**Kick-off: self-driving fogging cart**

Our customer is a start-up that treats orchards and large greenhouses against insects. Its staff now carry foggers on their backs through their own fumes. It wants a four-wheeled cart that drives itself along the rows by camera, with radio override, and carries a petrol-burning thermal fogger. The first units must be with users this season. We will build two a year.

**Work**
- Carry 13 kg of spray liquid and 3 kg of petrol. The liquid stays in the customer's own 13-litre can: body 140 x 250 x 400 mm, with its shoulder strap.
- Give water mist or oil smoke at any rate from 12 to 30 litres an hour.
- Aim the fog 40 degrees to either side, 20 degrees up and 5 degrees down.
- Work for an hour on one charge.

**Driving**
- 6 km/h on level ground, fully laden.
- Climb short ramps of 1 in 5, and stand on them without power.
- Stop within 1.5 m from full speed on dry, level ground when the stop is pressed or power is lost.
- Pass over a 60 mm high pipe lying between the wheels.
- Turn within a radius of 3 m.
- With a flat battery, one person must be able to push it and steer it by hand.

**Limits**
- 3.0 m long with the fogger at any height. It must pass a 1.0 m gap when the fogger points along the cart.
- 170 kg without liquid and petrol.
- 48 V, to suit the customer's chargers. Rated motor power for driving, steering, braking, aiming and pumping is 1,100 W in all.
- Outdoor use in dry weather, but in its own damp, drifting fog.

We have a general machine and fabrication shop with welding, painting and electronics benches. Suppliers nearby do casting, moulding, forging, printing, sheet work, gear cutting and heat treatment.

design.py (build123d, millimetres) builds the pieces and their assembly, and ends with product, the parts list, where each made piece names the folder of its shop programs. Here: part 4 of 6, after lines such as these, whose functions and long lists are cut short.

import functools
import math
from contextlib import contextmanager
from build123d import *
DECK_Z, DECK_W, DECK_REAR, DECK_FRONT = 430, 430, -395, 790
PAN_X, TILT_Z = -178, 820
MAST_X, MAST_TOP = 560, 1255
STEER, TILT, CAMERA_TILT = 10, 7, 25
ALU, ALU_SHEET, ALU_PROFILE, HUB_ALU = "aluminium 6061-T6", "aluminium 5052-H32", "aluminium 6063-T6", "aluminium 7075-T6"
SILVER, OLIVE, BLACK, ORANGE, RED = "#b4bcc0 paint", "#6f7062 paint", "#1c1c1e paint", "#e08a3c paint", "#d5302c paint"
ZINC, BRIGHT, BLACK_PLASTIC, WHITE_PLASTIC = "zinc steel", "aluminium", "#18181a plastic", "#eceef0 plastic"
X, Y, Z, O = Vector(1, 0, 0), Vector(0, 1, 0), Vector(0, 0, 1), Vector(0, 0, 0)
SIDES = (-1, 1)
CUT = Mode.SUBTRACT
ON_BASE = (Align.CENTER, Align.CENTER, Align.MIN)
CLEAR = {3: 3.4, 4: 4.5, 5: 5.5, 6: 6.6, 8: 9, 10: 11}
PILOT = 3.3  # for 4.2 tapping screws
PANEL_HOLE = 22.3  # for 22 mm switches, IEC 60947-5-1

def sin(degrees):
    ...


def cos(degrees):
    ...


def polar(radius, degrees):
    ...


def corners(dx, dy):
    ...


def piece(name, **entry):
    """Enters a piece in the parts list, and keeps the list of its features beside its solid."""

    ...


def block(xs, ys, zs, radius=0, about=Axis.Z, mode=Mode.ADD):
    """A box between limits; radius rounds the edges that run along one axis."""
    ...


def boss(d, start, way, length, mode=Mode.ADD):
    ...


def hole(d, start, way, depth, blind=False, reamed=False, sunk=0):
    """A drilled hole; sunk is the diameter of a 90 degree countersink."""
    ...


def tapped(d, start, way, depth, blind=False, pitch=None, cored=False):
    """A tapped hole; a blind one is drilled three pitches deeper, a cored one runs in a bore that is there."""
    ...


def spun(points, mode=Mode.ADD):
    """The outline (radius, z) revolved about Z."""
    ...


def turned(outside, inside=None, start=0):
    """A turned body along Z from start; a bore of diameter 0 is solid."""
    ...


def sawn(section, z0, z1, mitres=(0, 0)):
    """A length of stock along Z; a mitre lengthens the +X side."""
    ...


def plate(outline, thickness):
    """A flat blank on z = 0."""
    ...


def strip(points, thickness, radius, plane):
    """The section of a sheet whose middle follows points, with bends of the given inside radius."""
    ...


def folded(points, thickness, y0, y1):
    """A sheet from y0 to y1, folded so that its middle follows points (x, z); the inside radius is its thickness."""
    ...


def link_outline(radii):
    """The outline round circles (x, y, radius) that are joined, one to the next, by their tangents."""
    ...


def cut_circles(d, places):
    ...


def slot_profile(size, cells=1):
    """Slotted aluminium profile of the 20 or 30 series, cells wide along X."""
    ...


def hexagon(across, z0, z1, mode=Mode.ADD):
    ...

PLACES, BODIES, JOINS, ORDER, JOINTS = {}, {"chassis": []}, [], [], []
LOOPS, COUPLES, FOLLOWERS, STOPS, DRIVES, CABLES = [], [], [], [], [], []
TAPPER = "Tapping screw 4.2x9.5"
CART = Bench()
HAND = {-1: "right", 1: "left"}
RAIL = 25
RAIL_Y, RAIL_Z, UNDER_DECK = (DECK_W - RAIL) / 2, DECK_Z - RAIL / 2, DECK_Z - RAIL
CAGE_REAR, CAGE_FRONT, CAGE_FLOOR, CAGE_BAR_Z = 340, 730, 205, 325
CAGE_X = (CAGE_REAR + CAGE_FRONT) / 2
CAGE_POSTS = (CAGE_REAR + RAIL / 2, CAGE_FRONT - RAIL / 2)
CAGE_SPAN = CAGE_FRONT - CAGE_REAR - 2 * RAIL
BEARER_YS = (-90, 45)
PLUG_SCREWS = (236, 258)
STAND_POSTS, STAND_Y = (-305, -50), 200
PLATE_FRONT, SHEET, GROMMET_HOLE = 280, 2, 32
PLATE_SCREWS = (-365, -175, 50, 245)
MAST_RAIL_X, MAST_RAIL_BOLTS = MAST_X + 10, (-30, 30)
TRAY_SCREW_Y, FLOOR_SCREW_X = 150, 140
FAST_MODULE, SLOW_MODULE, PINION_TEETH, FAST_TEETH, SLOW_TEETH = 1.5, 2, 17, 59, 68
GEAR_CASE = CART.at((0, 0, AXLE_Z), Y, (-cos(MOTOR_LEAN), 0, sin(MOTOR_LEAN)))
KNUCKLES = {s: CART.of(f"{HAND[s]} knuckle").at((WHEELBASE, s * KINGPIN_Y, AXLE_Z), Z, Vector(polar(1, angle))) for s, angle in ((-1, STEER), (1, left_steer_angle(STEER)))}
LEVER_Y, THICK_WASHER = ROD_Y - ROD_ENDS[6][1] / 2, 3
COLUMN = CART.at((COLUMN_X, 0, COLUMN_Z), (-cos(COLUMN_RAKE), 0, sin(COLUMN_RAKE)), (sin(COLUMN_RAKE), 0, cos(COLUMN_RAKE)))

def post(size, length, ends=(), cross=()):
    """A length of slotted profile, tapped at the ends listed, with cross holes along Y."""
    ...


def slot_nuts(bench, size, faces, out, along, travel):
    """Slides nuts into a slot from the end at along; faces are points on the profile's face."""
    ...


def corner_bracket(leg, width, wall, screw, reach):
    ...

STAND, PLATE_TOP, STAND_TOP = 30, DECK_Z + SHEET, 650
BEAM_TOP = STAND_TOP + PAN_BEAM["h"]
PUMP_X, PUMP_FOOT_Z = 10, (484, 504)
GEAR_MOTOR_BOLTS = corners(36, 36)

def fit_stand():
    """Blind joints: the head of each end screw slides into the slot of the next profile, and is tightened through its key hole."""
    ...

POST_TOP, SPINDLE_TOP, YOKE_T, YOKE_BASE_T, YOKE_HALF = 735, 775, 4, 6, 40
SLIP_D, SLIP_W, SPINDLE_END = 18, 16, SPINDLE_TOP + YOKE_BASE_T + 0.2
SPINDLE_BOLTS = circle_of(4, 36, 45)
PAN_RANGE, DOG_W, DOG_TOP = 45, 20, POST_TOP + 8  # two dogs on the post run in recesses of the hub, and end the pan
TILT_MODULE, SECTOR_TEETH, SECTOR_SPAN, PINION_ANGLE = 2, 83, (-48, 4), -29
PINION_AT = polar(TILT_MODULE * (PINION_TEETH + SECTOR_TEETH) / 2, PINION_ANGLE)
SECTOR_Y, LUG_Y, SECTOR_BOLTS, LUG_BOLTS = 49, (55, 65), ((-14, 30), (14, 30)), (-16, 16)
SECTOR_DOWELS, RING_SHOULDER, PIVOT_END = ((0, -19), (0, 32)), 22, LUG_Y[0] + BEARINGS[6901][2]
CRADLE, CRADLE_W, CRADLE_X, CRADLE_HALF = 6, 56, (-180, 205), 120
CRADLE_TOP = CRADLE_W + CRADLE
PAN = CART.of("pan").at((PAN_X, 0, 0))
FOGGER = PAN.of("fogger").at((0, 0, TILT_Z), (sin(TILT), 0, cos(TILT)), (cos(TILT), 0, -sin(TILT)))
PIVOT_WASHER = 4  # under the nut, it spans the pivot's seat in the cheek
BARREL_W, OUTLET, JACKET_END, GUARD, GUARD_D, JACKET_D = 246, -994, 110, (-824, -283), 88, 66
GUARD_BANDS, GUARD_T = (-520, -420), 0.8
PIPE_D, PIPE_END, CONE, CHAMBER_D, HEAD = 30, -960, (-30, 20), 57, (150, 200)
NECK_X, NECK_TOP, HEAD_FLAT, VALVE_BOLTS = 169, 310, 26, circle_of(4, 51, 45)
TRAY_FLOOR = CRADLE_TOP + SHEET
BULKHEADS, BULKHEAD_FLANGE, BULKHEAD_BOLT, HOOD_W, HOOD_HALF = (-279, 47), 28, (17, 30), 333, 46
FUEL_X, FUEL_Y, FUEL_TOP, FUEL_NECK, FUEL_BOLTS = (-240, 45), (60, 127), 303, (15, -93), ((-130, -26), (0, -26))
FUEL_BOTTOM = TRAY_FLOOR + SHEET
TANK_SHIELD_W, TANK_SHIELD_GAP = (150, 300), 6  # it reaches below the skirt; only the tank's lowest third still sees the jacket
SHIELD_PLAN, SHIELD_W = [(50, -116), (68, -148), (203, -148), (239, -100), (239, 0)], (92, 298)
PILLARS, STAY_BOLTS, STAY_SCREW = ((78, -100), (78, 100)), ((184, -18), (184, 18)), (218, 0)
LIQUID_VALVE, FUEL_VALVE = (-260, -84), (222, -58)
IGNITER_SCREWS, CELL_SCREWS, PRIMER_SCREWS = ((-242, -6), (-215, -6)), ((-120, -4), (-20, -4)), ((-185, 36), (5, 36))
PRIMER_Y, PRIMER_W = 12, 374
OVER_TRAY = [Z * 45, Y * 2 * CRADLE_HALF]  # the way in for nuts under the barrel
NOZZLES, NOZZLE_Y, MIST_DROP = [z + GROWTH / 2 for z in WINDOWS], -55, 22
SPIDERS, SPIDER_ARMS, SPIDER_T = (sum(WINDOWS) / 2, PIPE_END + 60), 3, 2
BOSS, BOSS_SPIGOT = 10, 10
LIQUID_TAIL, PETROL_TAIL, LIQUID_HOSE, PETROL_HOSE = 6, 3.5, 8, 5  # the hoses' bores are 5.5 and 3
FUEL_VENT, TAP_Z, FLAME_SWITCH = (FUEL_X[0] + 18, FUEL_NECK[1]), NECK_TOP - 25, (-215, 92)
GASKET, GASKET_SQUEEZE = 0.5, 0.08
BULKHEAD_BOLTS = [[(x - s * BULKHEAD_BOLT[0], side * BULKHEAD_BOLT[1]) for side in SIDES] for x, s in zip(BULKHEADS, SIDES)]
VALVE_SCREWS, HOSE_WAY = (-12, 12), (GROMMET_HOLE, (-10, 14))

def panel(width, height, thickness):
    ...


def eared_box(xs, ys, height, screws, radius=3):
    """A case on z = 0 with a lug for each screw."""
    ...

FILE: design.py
def fit_mount():
    post_bench, tilt_motor = PAN.of("chassis"), PAN.at((PINION_AT[0], -YOKE_HALF, TILT_Z + PINION_AT[1]), -Y, -Z)
    with CART.group("pan drive", Z, 60):
        beam = CART.put("Pan beam", (PAN_X, 0, (STAND_TOP + BEAM_TOP) / 2), Y, X)
        for s in SIDES:
            CART.put("Crush sleeve", (PAN_X, s * STAND_Y, STAND_TOP), weld=[beam])
        for x, y in GEAR_MOTOR_BOLTS:
            post_bench.put("Small crush sleeve", (x, y, STAND_TOP), weld=[beam])
        case = post_bench.put("Mount motor", (0, 0, STAND_TOP), x=Y, way=-Z)
        output = PAN.put("Mount motor shaft", (0, 0, STAND_TOP), along_with=True)
        with CART.group("pan post", Z, 20):
            dogs = post_bench.put("Pan post")
            rings = [post_bench.bearing(6804, (0, 0, z), way, PAN.body)[0] for z, way in ((BEAM_TOP, -Z), (POST_TOP - 7, Z))]
            spindle = PAN.put("Pan spindle", way=-Z, travel=110, press=rings)
        post_bench.screws("Cap screw M5x45", [(x, y, BEAM_TOP + 8) for x, y in GEAR_MOTOR_BOLTS])
    for s in SIDES:
        CART.put("Thick washer", (PAN_X, s * STAND_Y, BEAM_TOP), travel=10)
        CART.screws("Button screw M6x35", [(PAN_X, s * STAND_Y, BEAM_TOP + THICK_WASHER)])
    ring = PAN.put("Tolerance ring", (0, 0, SPINDLE_TOP - SLIP_W - 1), travel=25, press=[spindle])
    hub = PAN.put("Yoke hub", travel=50, press=[ring])
    PAN.hinge("pan", "chassis", (0, 0, POST_TOP - 3), range=[-PAN_RANGE, PAN_RANGE])
    STOPS.extend({"joint": "pan", "at": s * PAN_RANGE, "between": [hub, dogs]} for s in SIDES)
    DRIVES.append({"joint": "pan", "by": [case, output], "rated": 10, "peak": 16, "speed": 36, "brake": True})  # the worm holds it, in place of a brake
    with PAN.group("yoke", Z, 20):
        base = PAN.put("Yoke base", (0, 0, SPINDLE_TOP))
        for s in SIDES:
            PAN.put("Yoke cheek", (0, s * (YOKE_HALF + YOKE_T / 2) + YOKE_T / 2, TILT_Z), -Y, X, way=Y * s, weld=[base])
    PAN.screws("Cap screw M6x16", [(x, y, SPINDLE_TOP + YOKE_BASE_T) for x, y in SPINDLE_BOLTS])
    PAN.put("Wide washer", (0, 0, SPINDLE_END), travel=10)
    PAN.screws("Button screw M8x12", [(0, 0, SPINDLE_END + 2)])
    sector_pitch = 360 / SECTOR_TEETH
    mesh = PINION_ANGLE + 180 + 180 / PINION_TEETH + ((PINION_ANGLE + TILT) % sector_pitch) * SECTOR_TEETH / PINION_TEETH
    pinion = tilt_motor.of("tilt pinion").at(x=Vector(polar(1, mesh + 90)))
    case = tilt_motor.put("Mount motor", path=[-Z * 27, Y * 90])
    output = pinion.put("Mount motor shaft", along_with=True)
    tilt_motor.screws("Button screw M5x12", [(x, y, YOKE_T) for x, y in GEAR_MOTOR_BOLTS])
    gear = pinion.put("Tilt pinion", travel=20)
    pinion.put("Set screw M5x10", (0, 13.5, 21), Y, travel=12)
    for s in SIDES:
        side = PAN.at((0, 0, TILT_Z), Y * s)
        side.put("Tilt pivot", travel=10)
        with side.group(f"{HAND[s]} lug", Z, 25):
            lug = FOGGER.put("Cradle lug", (0, s * sum(LUG_Y) / 2 + 5, 0), -Y, X)
            side.of(FOGGER.body).bearing(6901, (0, 0, LUG_Y[0]), Z, PAN.body, housing=lug)
            backing = FOGGER.put("Tilt sector" if s < 0 else "Lug plate", (0, s * SECTOR_Y, 0), Y * s, X * -s, way=Y * -s)
            FOGGER.screws("Cap screw M5x16", [(x, s * LUG_Y[1], w) for x, w in SECTOR_BOLTS], Y * s)
            if s < 0:
                sector = backing
                for x, w in SECTOR_DOWELS:
                    FOGGER.put("Dowel 6x16", (x, -SECTOR_Y, w), -Y, travel=18, press=[lug, sector])
        side.put("Washer M8", (0, 0, PIVOT_END), travel=10)
        side.put("Button screw M8x40", (0, 0, PIVOT_END + 1.6), travel=42)
        side.put("Pivot washer", (0, 0, YOKE_HALF), -Z, travel=20)
        side.put("Lock nut M8", (0, 0, YOKE_HALF - PIVOT_WASHER), -Z, travel=16)
    FOGGER.put("Cradle plate", (0, 0, CRADLE_W))
    FOGGER.screws("Sunk screw M5x16", [(x, y, CRADLE_TOP) for x, y in corners(2 * LUG_BOLTS[1], sum(LUG_Y))])
    FOGGER.hinge("tilt", PAN.body, (0, -sum(LUG_Y) / 2, 0), Y, range=[-10 - TILT, 25 - TILT])
    pinion.hinge("tilt pinion", PAN.body, axis=-Z)
    COUPLES.append({"follows": "tilt pinion", "drive": "tilt", "ratio": -SECTOR_TEETH / PINION_TEETH, "between": [gear, sector]})
    DRIVES.append({"joint": "tilt", "by": [case, output], "rated": 44, "peak": 70, "speed": 7, "brake": True})  # the worm holds it, in place of a brake


def fit_fogger():
    """Its stainless parts are TIG-welded. Returns the piece that carries the outlet, and the one that carries the fuel."""
    barrel, neck = FOGGER.at((0, 0, BARREL_W), X, -Z), FOGGER.at((NECK_X, 0, NECK_TOP))
    with FOGGER.group("tray", Z, 20):
        FOGGER.put("Fogger tray", x=-Y)
        FOGGER.put("Grommet", (*HOSE_WAY[1], CRADLE_TOP), travel=10)
    with FOGGER.group("barrel", Z, 50):
        jacket = barrel.put("Cooling jacket")
        for x, s in zip(BULKHEADS, SIDES):
            FOGGER.put("Bulkhead", (x, 0, 0), x=X * -s, way=X, travel=JACKET_END - x + 35, weld=[jacket])
        with barrel.group("engine", Z, JACKET_END - PIPE_END + 10):
            pipe = barrel.put("Resonance pipe")
            for z in SPIDERS:
                barrel.put("Pipe spider", (0, 0, z), way=-Z, travel=z - PIPE_END + 5, weld=[pipe])
            for z in NOZZLES:
                barrel.put("Weld boss", (0, -PIPE_D / 2, z), -Y, travel=10, weld=[pipe])
            cone = barrel.put("Chamber cone", weld=[pipe])
            chamber = barrel.put("Chamber", weld=[cone])
            head = barrel.put("Chamber head", x=Y, weld=[chamber])
            FOGGER.put("Intake neck", (NECK_X, 0, 0), travel=15, weld=[head])
        rings = [barrel.put("Guard ring", (0, 0, z), way=-Z, travel=z - OUTLET + 5, weld=[jacket]) for z in (GUARD[1] - 1.5, GUARD[0])]
        guard = barrel.put("Barrel guard", way=-Z, travel=720, weld=rings)
        for name, z in zip(("Sling eye", "Guard band"), GUARD_BANDS[::-1]):
            barrel.put(name, (0, 0, z), x=Y, way=-Z, travel=z - OUTLET + 5, weld=[guard])
        ways = Vector(cos(MIST_DROP), 0, -sin(MIST_DROP)), X
        mist, smoke = (FOGGER.put("Nozzle", (x, -PIPE_D / 2 - BOSS, BARREL_W), -Y, way) for x, way in zip(NOZZLES, ways))
        FOGGER.put("Mist pipe", way=ways[0], travel=14, crimp=[mist])
        barrel.put("Smoke pipe", (0, NOZZLE_Y, 0), travel=14, crimp=[smoke])
        FOGGER.put("Pressure tap", (NECK_X, 13, TAP_Z), Y, travel=10)
        FOGGER.put("Spark plug", (NECK_X, 0, BARREL_W - HEAD_FLAT), -Z, travel=20)
        FOGGER.put("Engine stay", way=X)
        for s in SIDES:
            FOGGER.put("Engine bolt", (HEAD[1] + 1.5, s * 15, BARREL_W), X, travel=12)
    FOGGER.screws("Hex bolt M6x12", [(x, y, CRADLE_TOP) for x, y in BULKHEAD_BOLTS[0]], -Z, grip=SHEET + 1.5, nut_path=OVER_TRAY)
    FOGGER.screws("Hex bolt M6x20", [(x, y, CRADLE_W) for x, y in BULKHEAD_BOLTS[1]], -Z, grip=CRADLE + SHEET + 1.5, nut_path=OVER_TRAY)
    FOGGER.screws("Hex bolt M6x16", [(x, y, CRADLE_W) for x, y in STAY_BOLTS], -Z, grip=CRADLE + 1.5, nut_path=OVER_TRAY)
    with FOGGER.group("engine hood", Z, 140):
        hood, skirt = FOGGER.put("Engine hood", x=-Y), -HOOD_HALF - 0.5
        spacers = [FOGGER.put("Tank shield spacer", (x - s * 25, skirt, w), -Y, weld=[hood]) for x, s in zip(FUEL_X, SIDES) for w in (215, 285)]
        FOGGER.put("Tank shield", (sum(FUEL_X) / 2, skirt - TANK_SHIELD_GAP, sum(TANK_SHIELD_W) / 2), -Y, X, weld=spacers)
    FOGGER.screws(TAPPER, [(x - s * BULKHEAD_BOLT[0], 0, HOOD_W + 1) for x, s in zip(BULKHEADS, SIDES)])
    middle = (FUEL_TOP + FUEL_BOTTOM) / 2
    with FOGGER.group("fuel tank", Z, 50):
        shell = FOGGER.put("Fuel tank shell", x=-Y)
        ends = [FOGGER.put("Fuel tank end", (x - s * 0.8, 0.4 - sum(FUEL_Y) / 2, middle), X * s, Y, weld=[shell]) for x, s in zip(FUEL_X, SIDES)]
        FOGGER.put("Fuel tank face", (sum(FUEL_X) / 2, 0.8 - FUEL_Y[1], middle), -Y, X, weld=[shell, *ends])
        FOGGER.put("Fuel tank foot", (0, 0, TRAY_FLOOR), way=-Z, weld=[shell])
        FOGGER.put("Filler neck", (*FUEL_NECK, FUEL_TOP), weld=[shell])
        FOGGER.put("Weld boss", (*FUEL_VENT, FUEL_TOP), travel=10, weld=[shell])
    FOGGER.screws("Hex bolt M6x20", [(x, y, CRADLE_W) for x, y in FUEL_BOLTS], -Z, grip=CRADLE + 2 * SHEET, nut_path=OVER_TRAY)
    FOGGER.put("Fuel cap", (*FUEL_NECK, FUEL_TOP), travel=260)
    FOGGER.put("Fuel vent", (*FUEL_VENT, FUEL_TOP + BOSS), travel=10)
    for name, (x, y) in (("Liquid valve", LIQUID_VALVE), ("Flame switch", FLAME_SWITCH)):
        FOGGER.put(name, (x, y, TRAY_FLOOR))
        FOGGER.screws("Button screw M4x10", [(x, y + screw, CRADLE_TOP) for screw in VALVE_SCREWS], -Z)
    for x, y in PILLARS:
        FOGGER.put("Shield pillar", (x, y, 0))
    FOGGER.screws("Hex bolt M6x20", [(x, y, CRADLE_W) for x, y in PILLARS], -Z)
    with FOGGER.group("shield", Z, 230):
        lid = FOGGER.put("Shield lid", (0, 0, SHIELD_W[1]))
        for s in SIDES:
            FOGGER.put("Shield side", (0, 0, sum(SHIELD_W) / 2), Y * -s, X, way=-Z, weld=[lid])
        FOGGER.put("Fuel valve", (*FUEL_VALVE, SHIELD_W[1] + 1))
        FOGGER.screws("Button screw M4x8", [(FUEL_VALVE[0], FUEL_VALVE[1] + y, SHIELD_W[1]) for y in VALVE_SCREWS], -Z)
    FOGGER.screws("Button screw M6x12", [(x, y, SHIELD_W[1] + 1) for x, y in PILLARS])
    FOGGER.screws(TAPPER, [(*STAY_SCREW, SHIELD_W[1] + 1)])
    valve, carburettor = neck.at((0, 0, GASKET - GASKET_SQUEEZE)), neck.at((0, 0, 1.5 + 2 * (GASKET - GASKET_SQUEEZE)))
    neck.put("Intake gasket", (0, 0, -GASKET_SQUEEZE / 2))
    with valve.group("intake valve", Z, 20):
        valve.put("Valve plate")
        for name, z in (("Valve diaphragm", -0.3), ("Valve spacer", -1.9), ("Valve stop", -3.4)):
            valve.put(name, (0, 0, z), way=-Z, travel=10)
        valve.put("Valve screw", (0, 0, 1.5), travel=12)
        valve.put("Valve nut", (0, 0, -3.4), -Z, travel=8)
    valve.put("Intake gasket", (0, 0, 1.5 - GASKET_SQUEEZE / 2))
    carburettor.put("Carburettor")
    carburettor.screws("Cap screw M4x16", [(x, y, 4) for x, y in VALVE_BOLTS])
    carburettor.put("Air filter", (0, 0, 30))
    for name, screws in (("Igniter", IGNITER_SCREWS), ("Cell holder", CELL_SCREWS)):
        FOGGER.put(name, (0, 0, HOOD_W + 1))
        FOGGER.screws(TAPPER, [(x, y, HOOD_W + 3) for x, y in screws])
    FOGGER.put("Primer barrel")
    plunger = FOGGER.of("primer").at((0, PRIMER_Y, PRIMER_W), X, Y)
    plunger.put("Primer plunger", along_with=True)
    FOGGER.screws(TAPPER, [(x, y, HOOD_W + 3) for x, y in PRIMER_SCREWS])
    JOINTS.append({"name": "primer", "type": "slide", "on": FOGGER.body, "moves": plunger.body, "at": plunger.point(0, 0, -235), "axis": plunger.way(-Z), "range": [0, 100], "holds_by": "hand"})
    return jacket, shell


# ---------------------------------------------------------------- Batteries and electronics bay

BATTERY, PACK_Y = (77, 181, 170), -60
FLOOR_TOP = CAGE_FLOOR + SHEET
BATTERY_TOP, BATTERY_XS = FLOOR_TOP + BATTERY[2], [CAGE_X + (k - 1.5) * BATTERY[0] for k in range(4)]
POCKET = (4 * BATTERY[0] + 4, BATTERY[1] + 4)  # room for blocks at the top of their tolerance
LINING_STRIP = (15, 3)  # takes up that room; drawn squeezed
TERMINAL_Y, PACK_END = 70, (12, 20, 50)
CLAMP_BOLTS = [(CAGE_X + s * (POCKET[0] + PACK_END[0]) / 2, PACK_Y) for s in SIDES]
STOP_ANGLE, STOP_LENGTH = {"type": "angle", "w": 20, "h": 20, "wall": 2}, 250
CLAMP_T, PAD_T, PAD_SQUEEZE, STUD = 6, 4, 0.4, 185
CLAMP_TOP = BATTERY_TOP + PAD_T - PAD_SQUEEZE + CLAMP_T
FLOOR_EDGE = BEARER_YS[1] + 12
FLOOR_SCREWS = [(CAGE_X + s * FLOOR_SCREW_X, y) for s in SIDES for y in (-RAIL_Y, BEARER_YS[1])]
SHELF_SCREWS = [(CAGE_X + s * FLOOR_SCREW_X, RAIL_Y) for s in SIDES] + [(x, TRAY_SCREW_Y) for x in CAGE_POSTS]
CONVERTER_SCREWS = [(CAGE_X + s * 98, 130) for s in SIDES]
FUSE_BLOCK = ((645, 695), (76, 176), 30)
PLUG, PLUG_Z = (20, 26), (225, 270, 315)
BAY_FLOOR, BAY_HALF = 400, 180
BOARD, BOARD_AT, BOARD_T, STANDOFF = (130, 150), (450, -85), 1.6, 8
BOARD_HOLES = [*corners(BOARD[0] - 10, BOARD[1] - 10), *corners(BOARD[0] - 10, 48), (0, 36)]
SOCKETS = {"supply": (-44, 65, 16), "stop loop": (-14, 36, 13), "rear harness": (-53, 0, 13), "drive": (-57, -39, 7), "receiver": (-57, -55, 6), "computer": (14, 36, 7), "contactor": (57, 57, 7), "parking brake": (56, 40, 11), "bridge": (57, 8, 7), "steering sensor": (38, -68, 6), "brake": (55, -11, 11), "servos": (56, -46, 11)}  # on the board: x, y, height
BAY_UNITS = {"Computer": ((405, 495), (55, 120), 32), "Steering bridge": ((630, 680), (-75, -25), 42), "Contactor": ((635, 680), (5, 50), 55), "Breaker": ((638, 678), (125, 160), 50)}
BAY_GROMMET, DECK_GROMMETS = (655, 88), ((45, -20), (45, 70))
CONTROLLER, TERMINAL_STRIP = ((-265, -115), (-100, 10), 32), ((-370, -340), (-120, 120), 16)
RECEIVER_AT = (-105, -150)
CHARGE_AT, KEY_AT = (80, 165), (160, 168)
TANK, TANK_X, TANK_ROUND, TANK_NECK = (140, 250, 400), 181, 34, (0, -55)
CLEAT, CLEAT_LENGTH, CLEAT_Y = {"type": "angle", "w": 20, "h": 30, "wall": 2}, 70, TANK[1] / 2 + 1
CLEAT_SCREW = (15, 12)
SUCTION_HOSE, SUCTION_TAIL = 16, 11  # the hose's bore is 10
STRAP_Y, STRAP_SCREWS, CAP_OUTLET = 40, (-86, 86), Vector(polar(1, -105))


def unit_screws(xs, ys, _height):
    """A case is screwed down at the middle of its two short sides."""
    if xs[1] - xs[0] >= ys[1] - ys[0]:
        return [(x + s * 7, sum(ys) / 2) for x, s in zip(xs, SIDES)]
    return [(sum(xs) / 2, y + s * 7) for y, s in zip(ys, SIDES)]


def unit(sizes):
    return eared_box(*sizes, unit_screws(*sizes))


@piece("Cage floor", material=ALU_SHEET, finish=BRIGHT)
def make_cage_floor():
    """The pack's drawer."""
    with BuildPart() as part:
        with BuildSketch() as outline:
            with Locations((CAGE_X, (FLOOR_EDGE - DECK_W / 2) / 2)):
                RectangleRounded(CAGE_SPAN - 2, FLOOR_EDGE + DECK_W / 2, 3)
            cut_circles(CLEAR[4], FLOOR_SCREWS)
        plate(outline, SHEET)
    return part.part


@piece("Converter shelf", material=ALU_SHEET, finish=BRIGHT)
def make_converter_shelf():
    inner = FLOOR_EDGE + 3
    with BuildPart() as part:
        with BuildSketch() as outline:
            for length, edge in ((CAGE_FRONT - CAGE_REAR, DECK_W / 2 - RAIL - 4), (CAGE_SPAN - 8, DECK_W / 2)):
                with Locations((CAGE_X, (inner + edge) / 2)):
                    RectangleRounded(length, edge - inner, 3)
            cut_circles(CLEAR[4], SHELF_SCREWS)
            cut_circles(PILOT, CONVERTER_SCREWS + unit_screws(*FUSE_BLOCK))
        plate(outline, SHEET)
    return part.part


@piece("Battery", bought="sealed lead-acid battery 12 V 20 Ah, 181 x 77 x 170", material="ABS", finish="#2c8f96 plastic", grams=6200)
def make_battery():
    w, length, h = BATTERY
    with BuildPart() as battery:
        block((-w / 2 + 0.7, w / 2 - 0.7), (-length / 2 + 0.7, length / 2 - 0.7), (0, h - 16), 3)
        block((-w / 2, w / 2), (-length / 2, length / 2), (h - 16, h), 3)
        for s in SIDES:
            boss(14, (0, s * TERMINAL_Y, h), Z, 7)
    return battery.part

@piece("Battery stop", material=ALU_PROFILE, finish=BRIGHT)
def make_battery_stop():
    with BuildPart() as stop:
        sawn(STOP_ANGLE, -STOP_LENGTH / 2, STOP_LENGTH / 2)
    return stop.part


@piece("Pack end", material=ALU, finish=BRIGHT)
def make_pack_end():
    width, height, length = PACK_END
    with BuildPart() as stop:
        sawn({"type": "rect", "w": width, "h": height}, -length / 2, length / 2)
        tapped(6, (0, height / 2, 0), -Y, height)
    return stop.part


@piece("Side lining", bought="self-adhesive sponge rubber strip 15 x 5, 240 long", material="foam", finish="black rubber", grams=3)
def make_side_lining():
    return panel(STOP_LENGTH - 10, *LINING_STRIP)


@piece("End lining", bought="self-adhesive sponge rubber strip 15 x 5, 40 long", material="foam", finish="black rubber", grams=0.5)
def make_end_lining():
    return panel(PACK_END[2] - 10, *LINING_STRIP)


@piece("Pack plate", material=ALU_SHEET, finish=BRIGHT)
def make_pack_plate():
    """Engraved: "After changing the pack, raise the rear wheels, put the drum brakes on and release the parking brake by hand. Neither wheel may turn." """
    return panel(220, 30, 1)


@piece("Terminal boot", bought="insulating boot for a battery terminal", material="rubber EPDM", finish="black rubber", grams=2)
def make_terminal_boot():
    """Its lead leaves along X."""
    with BuildPart() as boot:
        turned([(19, 10)], [(13.9, 7), (0, 10)])
        block((0, 10), (-3.3, 3.3), (0, 7), mode=CUT)
    return boot.part


PACK_PLUG = "two-pole battery connector 75 A, panel socket and latching plug"


@piece("Pack socket", bought=PACK_PLUG, material="PA6", finish="#8e9490 plastic", grams=45)
def make_pack_socket():
    with BuildPart() as case:
        block((-PLUG[0], 0), (-PLUG[1] / 2, PLUG[1] / 2), PLUG_Z[:2], 2)
        for z in PLUG_SCREWS:
            boss(CLEAR[4], (0, 0, z), -X, 2, CUT)
            boss(9, (-2, 0, z), -X, PLUG[0], CUT)
    return case.part


@piece("Pack plug", bought=PACK_PLUG, material="PA6", finish=WHITE_PLASTIC, grams=45)
def make_pack_plug():
    with BuildPart() as case:
        block((-PLUG[0], -1), (-PLUG[1] / 2, PLUG[1] / 2), PLUG_Z[1:], 2)
    return case.part


@piece("Clamp pad", material="rubber EPDM", finish="black rubber")
def make_clamp_pad():
    return panel(4 * BATTERY[0] - 8, 40, PAD_T)


@piece("Battery clamp", material=ALU, finish=BRIGHT)
def make_battery_clamp():
    with BuildPart() as part:
        with BuildSketch() as outline:
            RectangleRounded(CAGE_SPAN - 2, 40, 5)
        plate(outline, CLAMP_T)
        for x, _ in CLAMP_BOLTS:
            hole(CLEAR[6], (x - CAGE_X, 0, CLAMP_T), -Z, CLAMP_T)
    return part.part


@piece("Converter", bought="converter 48 V to 12 V, 40 A", material="aluminium", finish=BRIGHT, grams=1000)
def make_converter():
    with BuildPart() as converter:
        add(eared_box((CAGE_X - 90, CAGE_X + 90), (85, 175), 55, CONVERTER_SCREWS))
        for k in range(-4, 5):
            block((CAGE_X - 90, CAGE_X + 90), (128 + 9 * k, 132 + 9 * k), (43, 55), mode=CUT)
    return converter.part


@piece("Fuse block", bought="covered block of four separate 58 V blade fuses, with a minus bar", material="PA6", finish=BLACK_PLASTIC, grams=120)
def make_fuse_block():
    return unit(FUSE_BLOCK)


@piece("Bay tray", material=ALU_SHEET, finish="#30343a paint")
def make_bay_tray():
    lip, floor = DECK_Z + SHEET / 2, BAY_FLOOR - SHEET / 2
    rear, front = CAGE_REAR + RAIL + 4, CAGE_FRONT - RAIL - 4
    with BuildPart() as tray:
        folded([(CAGE_REAR, lip), (rear, lip), (rear, floor), (front, floor), (front, lip), (CAGE_FRONT, lip)], SHEET, -BAY_HALF, BAY_HALF)
        holes = [(CLEAR[4], (x, s * TRAY_SCREW_Y, DECK_Z)) for x in CAGE_POSTS for s in SIDES]
        holes += [(d, (x, y, BAY_FLOOR - SHEET)) for d, places in ((GROMMET_HOLE, [BAY_GROMMET]), (CLEAR[3], [(BOARD_AT[0] + x, BOARD_AT[1] + y) for x, y in BOARD_HOLES]), *((PILOT, unit_screws(*sizes)) for sizes in BAY_UNITS.values())) for x, y in places]
        for d, place in holes:
            boss(d, place, Z, SHEET, CUT)
    return tray.part


@piece("Grommet", bought="grommet for a 32 mm hole in 2 mm sheet", material="rubber EPDM", finish="black rubber", grams=4)
def make_grommet():
    r = GROMMET_HOLE / 2
    with BuildPart() as grommet:
        spun([(r - 2, -2), (r + 2, -2), (r + 2, 0), (r, 0), (r, SHEET), (r + 2, SHEET), (r + 2, SHEET + 2), (r - 2, SHEET + 2)])
    return grommet.part


@piece("Control board", material="FR4", finish="green plastic")
def make_control_board():
    with BuildPart() as board:
        with BuildSketch() as outline:
            Rectangle(*BOARD)
            cut_circles(3.2, BOARD_HOLES)
        plate(outline, BOARD_T)
    return board.part


@piece("Board spacer", bought="spacer 6 x 3.2 x 8", material="brass", finish="brass", grams=1.3)
def make_board_spacer():
    with BuildPart() as spacer:
        spun([(1.6, 0), (3, 0), (3, STANDOFF), (1.6, STANDOFF)])
    return spacer.part


@piece("Computer", bought="single-board computer in its case, 12 V 10 W, with satellite receiver", material="aluminium", finish="#22262a paint", grams=220)
def make_computer():
    return unit(BAY_UNITS["Computer"])


@piece("Steering bridge", bought="H-bridge module 12 V 43 A with heat sink, current limit set to 18 A", material="aluminium", finish="#5a2a34 paint", grams=90)
def make_steering_bridge():
    return unit(BAY_UNITS["Steering bridge"])


@piece("Contactor", bought="contactor 48 V 50 A, coil 12 V 4 W", material="PA6", finish=BLACK_PLASTIC, grams=190)
def make_contactor():
    return unit(BAY_UNITS["Contactor"])


@piece("Breaker", bought="circuit breaker 48 V 63 A", material="PA6", finish=WHITE_PLASTIC, grams=110)
def make_breaker():
    return unit(BAY_UNITS["Breaker"])


def fit_converter():
    CART.put("Converter shelf", (0, 0, CAGE_FLOOR), path=[Z * 5, Y * -35, X * (CAGE_REAR - CAGE_FRONT - 5)])
    CART.screws(TAPPER, [(x, y, FLOOR_TOP) for x, y in SHELF_SCREWS])
    for name, screws in (("Converter", CONVERTER_SCREWS), ("Fuse block", unit_screws(*FUSE_BLOCK))):
        CART.put(name, (0, 0, FLOOR_TOP), travel=230)
        CART.screws(TAPPER, [(x, y, FLOOR_TOP + 2) for x, y in screws])


def fit_bay():
    """To change the pack: pull its plug, take off the right cage bar and the brake's bell crank with its link and rod, undo the four floor screws, and draw the floor out to the right."""
    with CART.group("battery drawer", -Y, FLOOR_EDGE + DECK_W / 2 + 5):  # TIG-welded
        floor, linings = CART.put("Cage floor", (0, 0, CAGE_FLOOR)), []
        for s, (x, y) in zip(SIDES, CLAMP_BOLTS):
            middle = FLOOR_TOP + PACK_END[1] / 2
            stop = CART.put("Battery stop", (CAGE_X, PACK_Y + s * POCKET[1] / 2, FLOOR_TOP), X * s, Y * s, way=Z, weld=[floor])
            end = CART.put("Pack end", (x, y, middle), -Y, X, way=Z, weld=[floor])
            linings += [("Side lining", (CAGE_X, PACK_Y + s * POCKET[1] / 2, middle), Y * -s, X, stop), ("End lining", (CAGE_X + s * POCKET[0] / 2, y, middle), X * -s, Y, end)]
        for name, place, inward, along, wall in linings:
            CART.put(name, place, inward, along, travel=10, glue=[wall])
        CART.put("Pack plate", (CAGE_X, 21 - DECK_W / 2, FLOOR_TOP), travel=10, glue=[floor])
        for x, leads in zip(BATTERY_XS, ((X, -X), (-X, X), (X, -X), (-X, Y))):
            battery = CART.put("Battery", (x, PACK_Y, FLOOR_TOP))
            for s, lead in zip(SIDES, leads):
                CART.put("Terminal boot", (x, PACK_Y + s * TERMINAL_Y, BATTERY_TOP), x=lead, travel=10, press=[battery])
        for x, y in CLAMP_BOLTS:
            CART.put("Clamp stud", (x, y, CLAMP_TOP + 10), travel=20)  # with thread locker
        with CART.group("battery clamp", Z, 25):
            pad = CART.put("Clamp pad", (CAGE_X, PACK_Y, BATTERY_TOP - PAD_SQUEEZE))
            CART.put("Battery clamp", (CAGE_X, PACK_Y, CLAMP_TOP - CLAMP_T), glue=[pad])
        for x, y in CLAMP_BOLTS:
            CART.put("Lock nut M6", (x, y, CLAMP_TOP), travel=12)
    CART.screws(TAPPER, [(x, y, FLOOR_TOP) for x, y in FLOOR_SCREWS])
    for s in SIDES:
        with CART.group(f"{HAND[s]} cage bar", Y * s, 30):
            bar = CART.put("Cage bar", (CAGE_X, s * RAIL_Y, CAGE_BAR_Z), X, -Y)
            for end in SIDES:
                CART.put("Tube insert", (CAGE_X + end * CAGE_SPAN / 2, s * RAIL_Y, CAGE_BAR_Z), X * end, Y, travel=15, press=[bar])
        for x, end in zip((CAGE_REAR, CAGE_FRONT), SIDES):
            CART.screws("Button screw M5x35", [(x, s * RAIL_Y, CAGE_BAR_Z)], X * end)
    CART.put("Pack socket", (CAGE_REAR, -RAIL_Y, 0), way=-Y)
    CART.put("Pack plug", (CAGE_REAR, -RAIL_Y, 0), along_with=True)
    for z in PLUG_SCREWS:
        CART.put(TAPPER, (CAGE_REAR - 2, -RAIL_Y, z), -X, travel=PLUG[0] + 12)
    with CART.group("bay", Z, 40):
        CART.put("Bay tray")
        CART.put("Grommet", (*BAY_GROMMET, BAY_FLOOR - SHEET), travel=10)
        holes = [(BOARD_AT[0] + x, BOARD_AT[1] + y) for x, y in BOARD_HOLES]
        for k, (x, y) in enumerate(holes):
            CART.put("Board spacer", (x, y, BAY_FLOOR), along_with=k > 0)
        CART.put("Control board", (*BOARD_AT, BAY_FLOOR + STANDOFF))
        CART.screws("Cap screw M3x16", [(x, y, BAY_FLOOR + STANDOFF + BOARD_T) for x, y in holes], grip=STANDOFF + BOARD_T + SHEET)
        for name, sizes in BAY_UNITS.items():
            CART.put(name, (0, 0, BAY_FLOOR))
            CART.screws(TAPPER, [(x, y, BAY_FLOOR + 2) for x, y in unit_screws(*sizes)])
    CART.screws(TAPPER, [(x, s * TRAY_SCREW_Y, PLATE_TOP) for x in CAGE_POSTS for s in SIDES])


@piece("Clamp stud", bought=f"ROD M6x{STUD}")
def make_clamp_stud():
    with BuildPart() as stud:
        turned([(6, 0)], start=-STUD)
    return stud.part


# ---------------------------------------------------------------- Rear deck, tank and pump

def cleat_screws():
    return [(TANK_X + x, y) for x, y in corners(2 * CLEAT_SCREW[0], 2 * (CLEAT_Y + CLEAT_SCREW[1]))]


@piece("Tank cleat", material=ALU_PROFILE, finish=BRIGHT)
def make_tank_cleat():
    """Keeps the can from sliding sideways out of its strap."""
    with BuildPart() as cleat:
        sawn(CLEAT, -CLEAT_LENGTH / 2, CLEAT_LENGTH / 2)
        for s in SIDES:
            hole(CLEAR[4], (CLEAT_SCREW[1], 0, s * CLEAT_SCREW[0]), Y, CLEAT["wall"])
    return cleat.part


@piece("Rear plate", material=ALU_SHEET, finish=BRIGHT)
def make_rear_plate():
    with BuildPart() as part:
        with BuildSketch() as outline:
            with Locations(((DECK_REAR + PLATE_FRONT) / 2, 0)):
                RectangleRounded(PLATE_FRONT - DECK_REAR, DECK_W, 2)
            cut_circles(CLEAR[8], [(x, s * STAND_Y) for x in STAND_POSTS for s in SIDES])
            cut_circles(CLEAR[4], [(x, s * RAIL_Y) for x in PLATE_SCREWS for s in SIDES])
            cut_circles(PILOT, [*unit_screws(*CONTROLLER), *unit_screws(*TERMINAL_STRIP), *((TANK_X + x, STRAP_Y) for x in STRAP_SCREWS), *cleat_screws()])
            cut_circles(GROMMET_HOLE, DECK_GROMMETS)
            cut_circles(PANEL_HOLE, [CHARGE_AT, KEY_AT])
        plate(outline, SHEET)
    return part.part


@piece("Drive controller", bought="brushless motor controller 48 V 40 A with a reverse input", material="aluminium", finish="#aab4c8 paint", grams=650)
def make_drive_controller():
    xs, ys, height = CONTROLLER
    with BuildPart() as case:
        add(unit(CONTROLLER))
        for k in range(-4, 5):
            block(xs, (sum(ys) / 2 + 11 * k - 3, sum(ys) / 2 + 11 * k + 3), (height - 4, height), mode=CUT)
    return case.part


@piece("Terminal strip", bought="covered terminal strip, 14 ways, 30 A", material="PA6", finish="#eef0e0 plastic", grams=140)
def make_terminal_strip():
    return unit(TERMINAL_STRIP)


@piece("Receiver", bought="radio receiver 2.4 GHz, 5 V, with fail-safe", material="ABS", finish=WHITE_PLASTIC, grams=18)
def make_receiver():
    with BuildPart() as case:
        block((-14, 14), (-24, 24), (0, 15), 3)
    return case.part


PANEL_THREAD = [{"male": True, "d": 22, "pitch": 1, "from": [0, 0, 0], "to": [0, 0, -12]}]


@piece("Stop button", bought="latching stop button 22 mm, 12 V 10 A, break contact", material="PA6", finish="#c0281e plastic", grams=45, threads=PANEL_THREAD)
def make_stop_button():
    with BuildPart() as button:
        turned([(20, -12), (22, 0), (29, 8), (18, 16), (40, 24), (40, 30, 26)], start=-40)
    return button.part


@piece("Key switch", bought="key switch 22 mm, 12 V 10 A", material="PA6", finish=BLACK_PLASTIC, grams=35, threads=PANEL_THREAD)
def make_key_switch():
    with BuildPart() as switch:
        turned([(20, -12), (22, 0), (29, 10)], start=-40)
        block((-10, 10), (-1, 1), (10, 32), 4, Axis.Y)
    return switch.part


@piece("Charging socket", bought="charging socket 22 mm with cap, 48 V 5 A", material="PA6", finish=BLACK_PLASTIC, grams=30, threads=PANEL_THREAD)
def make_charging_socket():
    with BuildPart() as socket:
        turned([(20, -12), (22, 0), (29, 3), (25, 12)], start=-40)
    return socket.part


@piece("Panel nut", bought="panel nut M22 x 1", material="PA6", finish=BLACK_PLASTIC, grams=2)
def make_panel_nut():
    with BuildPart() as nut:
        hexagon(27, 0, 6)
        tapped(22, O, Z, 6, pitch=1)
    return nut.part


def can(inset):
    """The tank's outside, or the room that lies inset within it."""
    w, length, h = TANK
    with BuildPart(mode=Mode.PRIVATE) as body:
        block((inset - w / 2, w / 2 - inset), (inset - length / 2, length / 2 - inset), (inset, h - inset), TANK_ROUND - inset)
        fillet(body.edges().group_by(Axis.Z)[-1], TANK_ROUND - 4 - inset)
        fillet(body.edges().group_by(Axis.Z)[0], 12 - inset)
    return body.part


@piece("Tank", bought="chemical can 13 litres, 140 x 250 x 400", material="HDPE", finish="#eef0f6 plastic", grams=760, threads=[{"male": True, "d": 52, "pitch": 4, "from": [*TANK_NECK, TANK[2] + 12], "to": [*TANK_NECK, TANK[2] + 36]}])
def make_tank():
    with BuildPart() as tank:
        add(can(0))
        boss(52, (*TANK_NECK, TANK[2] - 5), Z, 41)
        add(can(2), mode=CUT)
        boss(46, (*TANK_NECK, TANK[2] - 6), Z, 42, CUT)
    return tank.part


@piece("Tank cap", bought="vented cap for the can, with dip tube and elbow", material="PP", finish="#f07a22 plastic", grams=45)
def make_tank_cap():
    with BuildPart() as cap:
        turned([(62, 42), (20, 60)], start=10)
        boss(SUCTION_TAIL, (0, 0, 51), CAP_OUTLET, 24)
        boss(8, (0, 0, 51), CAP_OUTLET, 24, CUT)
        tapped(52, (0, 0, 10), Z, 26, pitch=4)
        boss(12, (0, 0, 8 - TANK[2]), Z, TANK[2] + 30)
        boss(8, (0, 0, 8 - TANK[2]), Z, TANK[2] + 47, CUT)
        with PolarLocations(31.5, 18):
            Cylinder(1.8, 70, align=ON_BASE, mode=CUT)
    return cap.part


@piece("Tank strap", bought="webbing strap 30 mm with eyelets and a cam buckle", material="fabric", finish="black fabric", grams=60)
def make_tank_strap():
    w, _, h = TANK
    with BuildPart() as strap:
        with BuildSketch(Plane.XZ) as section:
            RectangleRounded(w + 4, 2 * h + 4, TANK_ROUND - 2)
            Rectangle(2 * STRAP_SCREWS[1] + 20, 4)
            RectangleRounded(w, 2 * h, TANK_ROUND - 4, mode=CUT)
            split(bisect_by=Plane.ZX)
        extrude(amount=15, both=True)
        block((w / 2 + 1, w / 2 + 10), (-18, 18), (h / 2, h / 2 + 40), 2)  # buckle
        for x in STRAP_SCREWS:
            boss(CLEAR[4], (x, 0, 0), Z, 2, CUT)
    return strap.part


@piece("Shoulder strap", bought="padded shoulder strap of the can", material="fabric", finish="#c98272 fabric", grams=160)
def make_shoulder_strap():
    """It lies round the tank's foot and hangs over the edge of the deck."""
    w, length, _ = TANK
    edge = -DECK_W / 2
    with BuildPart() as strap:
        with BuildSketch():
            RectangleRounded(w + 36, length + 36, TANK_ROUND + 18)
            RectangleRounded(w, length, TANK_ROUND, mode=CUT)
            with Locations((12, -length / 2)):
                Rectangle(w + 40, 90, mode=Mode.INTERSECT)
        extrude(amount=44)
        for x0, x1, drop in ((-82, -32, 62), (14, 62, 84)):
            line = [(-length / 2 - 8, 30), (edge + 30, 6), (edge - 7, 6), (edge - 7, -drop)]
            extrude(strip(line, 12, 2, Plane.YZ.offset(x0)), x1 - x0, dir=X)
        add(can(0), mode=CUT)
        for reach, height in ((CLEAT["wall"], CLEAT["h"]), (CLEAT["w"], 6)):
            block((-CLEAT_LENGTH / 2, CLEAT_LENGTH / 2), (-CLEAT_Y - reach, 12 - CLEAT_Y), (0, height), mode=CUT)  # it lies over the cleat
    return strap.part


PUMP = "diaphragm pump 12 V 25 W, 60 litres an hour, with its foot"


@piece("Pump motor", bought=PUMP, material="steel", finish=BLACK, grams=520)
def make_pump_motor():
    face = STAND_POSTS[1] + STAND / 2 - PUMP_X
    with BuildPart() as motor:
        turned([(20, 522), (54, 622)], start=516)
        block((face, face + 3), (-15, 15), (PUMP_FOOT_Z[0] - 10, 600))
        block((face, -20), (-10, 10), (540, 600))
        for z in PUMP_FOOT_Z:
            boss(CLEAR[6], (face, 0, z), X, 3, CUT)
    return motor.part


@piece("Pump head", bought=PUMP, material="aluminium", finish=BRIGHT, grams=260)
def make_pump_head():
    with BuildPart() as head:
        turned([(42, 640)], start=622)
        boss(56, (0, -20, 662), Y, 40)
        for tail, z in ((SUCTION_TAIL, 648), (LIQUID_TAIL, 676)):
            boss(tail, (0, 20, z), Y, 14)
        boss(18, (0, -20, 662), -Y, 6)
    return head.part


def fit_deck():
    deck = CART.at((0, 0, PLATE_TOP))
    sheet = CART.put("Rear plate", (0, 0, DECK_Z))
    deck.screws(TAPPER, [(x, s * RAIL_Y, 0) for x in PLATE_SCREWS for s in SIDES])
    for x, y in DECK_GROMMETS:
        CART.put("Grommet", (x, y, DECK_Z), travel=10)
    for name, sizes in (("Drive controller", CONTROLLER), ("Terminal strip", TERMINAL_STRIP)):
        deck.put(name)
        deck.screws(TAPPER, [(x, y, 2) for x, y in unit_screws(*sizes)])
    deck.put("Receiver", (*RECEIVER_AT, 0), glue=[sheet])  # foam tape
    for name, place in (("Charging socket", CHARGE_AT), ("Key switch", KEY_AT)):
        deck.put(name, (*place, 0), travel=45)
        deck.put("Panel nut", (*place, -SHEET), -Z, travel=45)
    for s in SIDES:
        deck.put("Tank cleat", (TANK_X, s * CLEAT_Y, 0), X * s, Y * s, way=Z)
    deck.screws(TAPPER, [(x, y, CLEAT["wall"]) for x, y in cleat_screws()])
    fit_stand()
    CART.put("Pump motor", (PUMP_X, -STAND_Y, 0), way=X)
    CART.put("Pump head", (PUMP_X, -STAND_Y, 0), along_with=True)
    CART.screws("Button screw M6x10", [(STAND_POSTS[1] + STAND / 2 + 3, -STAND_Y, z) for z in PUMP_FOOT_Z], X)
    return sheet


def fit_tank(sheet):
    place = CART.at((TANK_X, 0, PLATE_TOP))
    tank = place.put("Tank", rests=[sheet])
    place.put("Tank cap", (*TANK_NECK, TANK[2]), travel=TANK[2] + 40)
    place.put("Tank strap", (0, STRAP_Y, 0), in_place="tied")
    place.screws(TAPPER, [(x, STRAP_Y, 2) for x in STRAP_SCREWS])
    place.put("Shoulder strap", in_place="tied", tie=[tank])
    return tank


# ---------------------------------------------------------------- Mast and cameras

MAST, MAST_FOOT = 20, DECK_Z + 20
CAMERA_ARM, CAMERA_ARM_Z, CAMERA_SCREWS = 170, 895, (95, 135)
HEAD_BAR, HEAD_PLATE, HEAD_X, HEAD_GAP, HEAD_T = (-40, 60), (115, 80), MAST_X - 28, 25, 3
HEAD_POSTS, HEAD_BASE = corners(HEAD_PLATE[0] - 14, HEAD_PLATE[1] - 14), MAST_TOP + MAST
SERVO_BODY, SERVO_EARS, HORN_SCREWS, HORN_TOP = (-30, 10), (-35, 15), (-7, 7), 16
CAMERA_PIVOT, CAMERA_SIDE_SCREWS = (20, 30, 34), (30, 56)  # from the pan horn
GUSSET_SCREW, SLOT_WASHER = 30, 1.2
SERVO = "hobby servo 5 V, 1 N m"
PAN_SERVO = CART.at((HEAD_X, 0, HEAD_BASE + 2 * HEAD_T + HEAD_GAP))
CAMERA_PAN = PAN_SERVO.of("camera bracket").at((0, 0, HORN_TOP))
TILT_SERVO = CAMERA_PAN.at(CAMERA_PIVOT, -Y)
CAMERA_HEAD = TILT_SERVO.of("camera").at((0, 0, HORN_TOP), Z, Vector(polar(1, CAMERA_TILT)))


@piece("Mast rail", material=ALU_PROFILE, finish=BRIGHT)
def make_mast_rail():
    with BuildPart() as rail:
        sawn(slot_profile(MAST, 4), -DECK_W / 2, DECK_W / 2)
        for x, z in [(MAST_X - MAST_RAIL_X, 0), *corners(2 * MAST_RAIL_BOLTS[1], 2 * RAIL_Y)]:
            hole(CLEAR[5], (x, MAST / 2, z), -Y, MAST)
    return rail.part


@piece("Mast", material=ALU_PROFILE, finish=BRIGHT)
def make_mast():
    return post(MAST, MAST_TOP - MAST_FOOT, [0, 1], [CAMERA_ARM_Z - MAST_FOOT])


@piece("Camera arm", material=ALU_PROFILE, finish=BRIGHT)
def make_camera_arm():
    return post(MAST, CAMERA_ARM, [0], CAMERA_SCREWS)


@piece("Head bar", material=ALU_PROFILE, finish=BRIGHT)
def make_head_bar():
    return post(MAST, HEAD_BAR[1] - HEAD_BAR[0], [], [-HEAD_BAR[0]])


@piece("Mast gusset", bought="cast corner bracket 40 x 40 for 20 mm profile", material="aluminium", finish=BRIGHT, grams=20)
def make_mast_gusset():
    return corner_bracket(40, 18, 3, 4, GUSSET_SCREW)


@piece("Slot washer", bought="washer ISO 7093, 5.3 x 15 x 1.2", material="steel", finish=ZINC, grams=1.5)
def make_slot_washer():
    with BuildPart() as washer:
        spun([(2.65, 0), (7.5, 0), (7.5, SLOT_WASHER), (2.65, SLOT_WASHER)])
    return washer.part


def slot_screws(name, faces, out, grip=0):
    """Screws through 20 mm profile, each on a washer that spans the slot."""
    for p in map(Vector, faces):
        CART.put("Slot washer", p, out, travel=5)
        CART.screws(name, [p + out * SLOT_WASHER], out, grip and grip + SLOT_WASHER)


@piece("Road camera", bought="depth camera, USB 5 V 2 W", material="ABS", finish=BLACK_PLASTIC, grams=190)
def make_road_camera():
    with BuildPart() as camera:
        block((-28, 28), (-42, 42), (-66, -10), 8, Axis.X)
        block((-10, 10), (-30, 30), (-10, 0))
        for s in SIDES:
            boss(24, (28, s * 21, -38), X, 6)
            tapped(5, (0, s * (CAMERA_SCREWS[1] - CAMERA_SCREWS[0]) / 2, 0), -Z, 12)
    return camera.part


@piece("Head base", material=ALU, finish="#6a6662 paint")
def make_head_base():
    with BuildPart() as part:
        with BuildSketch() as outline:
            RectangleRounded(*HEAD_PLATE, 6)
            cut_circles(CLEAR[3], HEAD_POSTS)
            cut_circles(CLEAR[5], [(MAST_X - HEAD_X, 0)])
        plate(outline, HEAD_T)
    return part.part


@piece("Head deck", material=ALU, finish="#6a6662 paint")
def make_head_deck():
    with BuildPart() as part:
        with BuildSketch() as outline:
            RectangleRounded(*HEAD_PLATE, 6)
            with Locations((sum(SERVO_BODY) / 2, 0)):
                Rectangle(SERVO_BODY[1] - SERVO_BODY[0] + 0.6, 20.6, mode=CUT)
        plate(outline, HEAD_T)
        for x, y in [*HEAD_POSTS, *((x, 0) for x in SERVO_EARS)]:
            tapped(3, (x, y, HEAD_T), -Z, HEAD_T)
    return part.part


@piece("Head spacer", bought="spacer 6 x 3.2 x 25", material="brass", finish="nickel", grams=4)
def make_head_spacer():
    with BuildPart() as spacer:
        spun([(1.6, 0), (3, 0), (3, HEAD_GAP), (1.6, HEAD_GAP)])
    return spacer.part


@piece("Servo", bought=SERVO, material="PA6", finish=BLACK_PLASTIC, grams=52)
def make_servo():
    with BuildPart() as servo:
        block(SERVO_BODY, (-10, 10), (-27, 9), 1)
        block((SERVO_EARS[0] - 4, SERVO_EARS[1] + 4), (-9, 9), (0, 2.5), 1)
        boss(6.05, (0, 0, 2), Z, 7, CUT)
        for x in SERVO_EARS:
            boss(CLEAR[3], (x, 0, 0), Z, 3, CUT)
    return servo.part


@piece("Servo horn", bought=SERVO, material="aluminium", finish=BRIGHT, grams=5)
def make_servo_horn():
    with BuildPart() as horn:
        turned([(6, 9.2), (9, HORN_TOP - 4), (21, HORN_TOP)], start=2.2)
        for x in HORN_SCREWS:
            tapped(3, (x, 0, HORN_TOP), -Z, 4)
    return horn.part


@piece("Camera bracket", material="PA12", finish=BLACK_PLASTIC)
def make_camera_bracket():
    x, y, z = CAMERA_PIVOT
    with BuildPart() as bracket:
        block((-13, 13), (-12, y + 4), (0, 4), 3)
        block((x + SERVO_EARS[0] - 6, x + SERVO_EARS[1] + 6), (y, y + 4), (0, z + 15), 3, Axis.Y)
        block((x + SERVO_BODY[0] - 0.3, x + SERVO_BODY[1] + 0.3), (y, y + 4), (z - 10.3, z + 10.3), mode=CUT)
        for ear in SERVO_EARS:
            boss(CLEAR[3], (x + ear, y, z), Y, 4, CUT)
        for screw in HORN_SCREWS:
            boss(CLEAR[3], (screw, 0, 0), Z, 4, CUT)
    return bracket.part


@piece("Camera link", material=ALU_SHEET, finish=BLACK)
def make_camera_link():
    with BuildPart() as part:
        with BuildSketch() as outline:
            add(link_outline([(0, 0, 12), (CAMERA_SIDE_SCREWS[1], 0, 9)]))
            cut_circles(CLEAR[3], [(x, 0) for x in HORN_SCREWS + CAMERA_SIDE_SCREWS])
        plate(outline, SHEET)
    return part.part


@piece("Head camera", bought="camera, USB 5 V 1 W", material="ABS", finish="#24282c plastic", grams=70)
def make_head_camera():
    """Its left side lies on z = 0."""
    with BuildPart() as camera:
        block((18, 66), (-16, 16), (0, 34), 4, Axis.X)
        boss(26, (66, 0, 17), X, 16)
        for x in CAMERA_SIDE_SCREWS:
            tapped(3, (x, 0, 0), Z, 6)
    return camera.part


def fit_mast():
    with CART.group("mast", Z, 20):
        CART.put("Mast rail", (MAST_RAIL_X, 0, DECK_Z + MAST / 2), Y, X)
        CART.put("Mast", (MAST_X, 0, MAST_FOOT))
        for out, slot_end in ((-Y, -Y), (Y, Y), (X, Y)):
            corner = Vector(MAST_X, 0, MAST_FOOT) + out * MAST / 2
            on_rail, on_mast = corner + out * GUSSET_SCREW, corner + Z * GUSSET_SCREW
            slot_nuts(CART, MAST, [on_rail], Z, slot_end, DECK_W / 2 + 10)
            slot_nuts(CART, MAST, [on_mast], out, Z, MAST_TOP - MAST_FOOT)
            CART.put("Mast gusset", corner, Z, out)
            CART.screws("Button screw M4x8", [on_rail + Z * 3])
            CART.screws("Button screw M4x8", [on_mast + out * 3], out)
        slot_screws("Button screw M5x35", [(MAST_X, 0, DECK_Z)], -Z)
    slot_screws("Cap screw M5x55", [(MAST_RAIL_X + x, y, MAST_FOOT) for x, y in corners(2 * MAST_RAIL_BOLTS[1], 2 * RAIL_Y)], Z, MAST + RAIL)
    CART.put("Camera arm", (MAST_X, -MAST / 2, CAMERA_ARM_Z), -Y, X)
    slot_screws("Button screw M5x35", [(MAST_X, MAST / 2, CAMERA_ARM_Z)], Y)
    CART.put("Road camera", (MAST_X, -MAST / 2 - sum(CAMERA_SCREWS) / 2, CAMERA_ARM_Z - MAST / 2), way=-Z)
    slot_screws("Button screw M5x30", [(MAST_X, -MAST / 2 - y, CAMERA_ARM_Z + MAST / 2) for y in CAMERA_SCREWS], Z)
    CART.put("Head bar", (MAST_X + HEAD_BAR[0], 0, MAST_TOP + MAST / 2), X, Y, way=Z)
    base = CART.at((HEAD_X, 0, HEAD_BASE))
    base.put("Head base")
    CART.screws("Button screw M5x35", [(MAST_X, 0, HEAD_BASE + HEAD_T)])
    for k, (x, y) in enumerate(HEAD_POSTS):
        base.put("Head spacer", (x, y, HEAD_T), along_with=k > 0)
    base.put("Head deck", (0, 0, HEAD_T + HEAD_GAP))
    base.screws("Cap screw M3x35", [(x, y, 0) for x, y in HEAD_POSTS], -Z)
    pan, tilt = CAMERA_PAN, CAMERA_HEAD
    for name, servo, moving, limits in (("camera pan", PAN_SERVO, pan, [-80, 80]), ("camera tilt", TILT_SERVO, tilt, [-20 - CAMERA_TILT, 45 - CAMERA_TILT])):
        case = servo.put("Servo")
        horn = moving.put("Servo horn", (0, 0, -HORN_TOP), along_with=True)
        moving.hinge(name, servo.body, (0, 0, -8), range=limits)
        DRIVES.append({"joint": name, "by": [case, horn], "rated": 0.5, "peak": 1, "speed": 300})
        if moving is pan:
            servo.screws("Cap screw M3x6", [(x, 0, 2.5) for x in SERVO_EARS])
            pan.put("Camera bracket")
            pan.screws("Cap screw M3x8", [(x, 0, 4) for x in HORN_SCREWS])
        else:
            servo.screws("Cap screw M3x12", [(x, 0, 2.5) for x in SERVO_EARS], grip=6.5)
    with tilt.group("head camera", Z, 15):
        tilt.put("Camera link")
        tilt.put("Head camera", (0, 0, SHEET))
        tilt.screws("Button screw M3x6", [(x, 0, 0) for x in CAMERA_SIDE_SCREWS], -Z)
    tilt.screws("Button screw M3x6", [(x, 0, SHEET) for x in HORN_SCREWS])


# ---------------------------------------------------------------- Cables and hoses

# Cables are tied to the frame every 150 mm and before each plug, and hoses are clipped on their tails; ties and clips are left out
RED_WIRE, BLACK_WIRE, WHITE_WIRE, CLEAR_HOSE = "#d8303c rubber", "black rubber", "#dfe2e4 rubber", "#c9cdc8 rubber"
UNDER_RUN = 380  # the height of the runs under the deck
MAIN_LEAD = 6  # 10 mm2
STEERING_PLUG, STEERING_PLUG_WAY, STEERING_PLUG_LENGTH = Vector(835, 155, 510), Vector(cos(65), 0, sin(65)), 44


@piece("Steering plug", bought="sealed two-pole line connector 30 A, plug and socket", material="PA6", finish=BLACK_PLASTIC, grams=25)
def make_steering_plug():
    with BuildPart() as plug:
        turned([(16, 6), (24, STEERING_PLUG_LENGTH / 2), (21, STEERING_PLUG_LENGTH - 6), (16, STEERING_PLUG_LENGTH)])
    return plug.part


def run(d, points, bench=CART, radius=60):
    """The stations of a cable that follows points on one body, with its corners rounded."""
    points = [bench.point(p) for p in points]
    legs = [b - a for a, b in zip(points, points[1:])]
    turns = [0, *(math.tan(math.radians(a.get_angle(b) / 2)) for a, b in zip(legs, legs[1:])), 0]
    room = [leg.length / (a + b or 1) for leg, a, b in zip(legs, turns, turns[1:])]
    cuts = [0, *(turn * min(radius, a, b) for turn, a, b in zip(turns[1:], room, room[1:])), 0]
    stations = []
    for start, leg, a, b in zip(points, legs, cuts, cuts[1:]):
        reaches = (a, leg.length - b) if leg.length - a - b > d else (a if not a else leg.length - b,)
        stations += [[bench.body, start + leg.normalized() * reach, leg.normalized()] for reach in reaches]
    return stations


def cable(d, finish, points, *further, bench=CART):
    """further lists (bench, points) for each body that it goes on to; it hangs free between them."""
    CABLES.append({"d": d, "finish": finish, "through": [station for on, way in ((bench, points), *further) for station in run(d, way, on)]})


def socket(name, rise):
    """From a socket on the control board, straight up to the given height."""
    x, y, height = SOCKETS[name]
    return [(BOARD_AT[0] + x, BOARD_AT[1] + y, z) for z in (BAY_FLOOR + STANDOFF + BOARD_T + height, rise)]


def through(grommet, dx, dy, z0, z1):
    return [(grommet[0] + dx, grommet[1] + dy, z) for z in (z0, z1)]
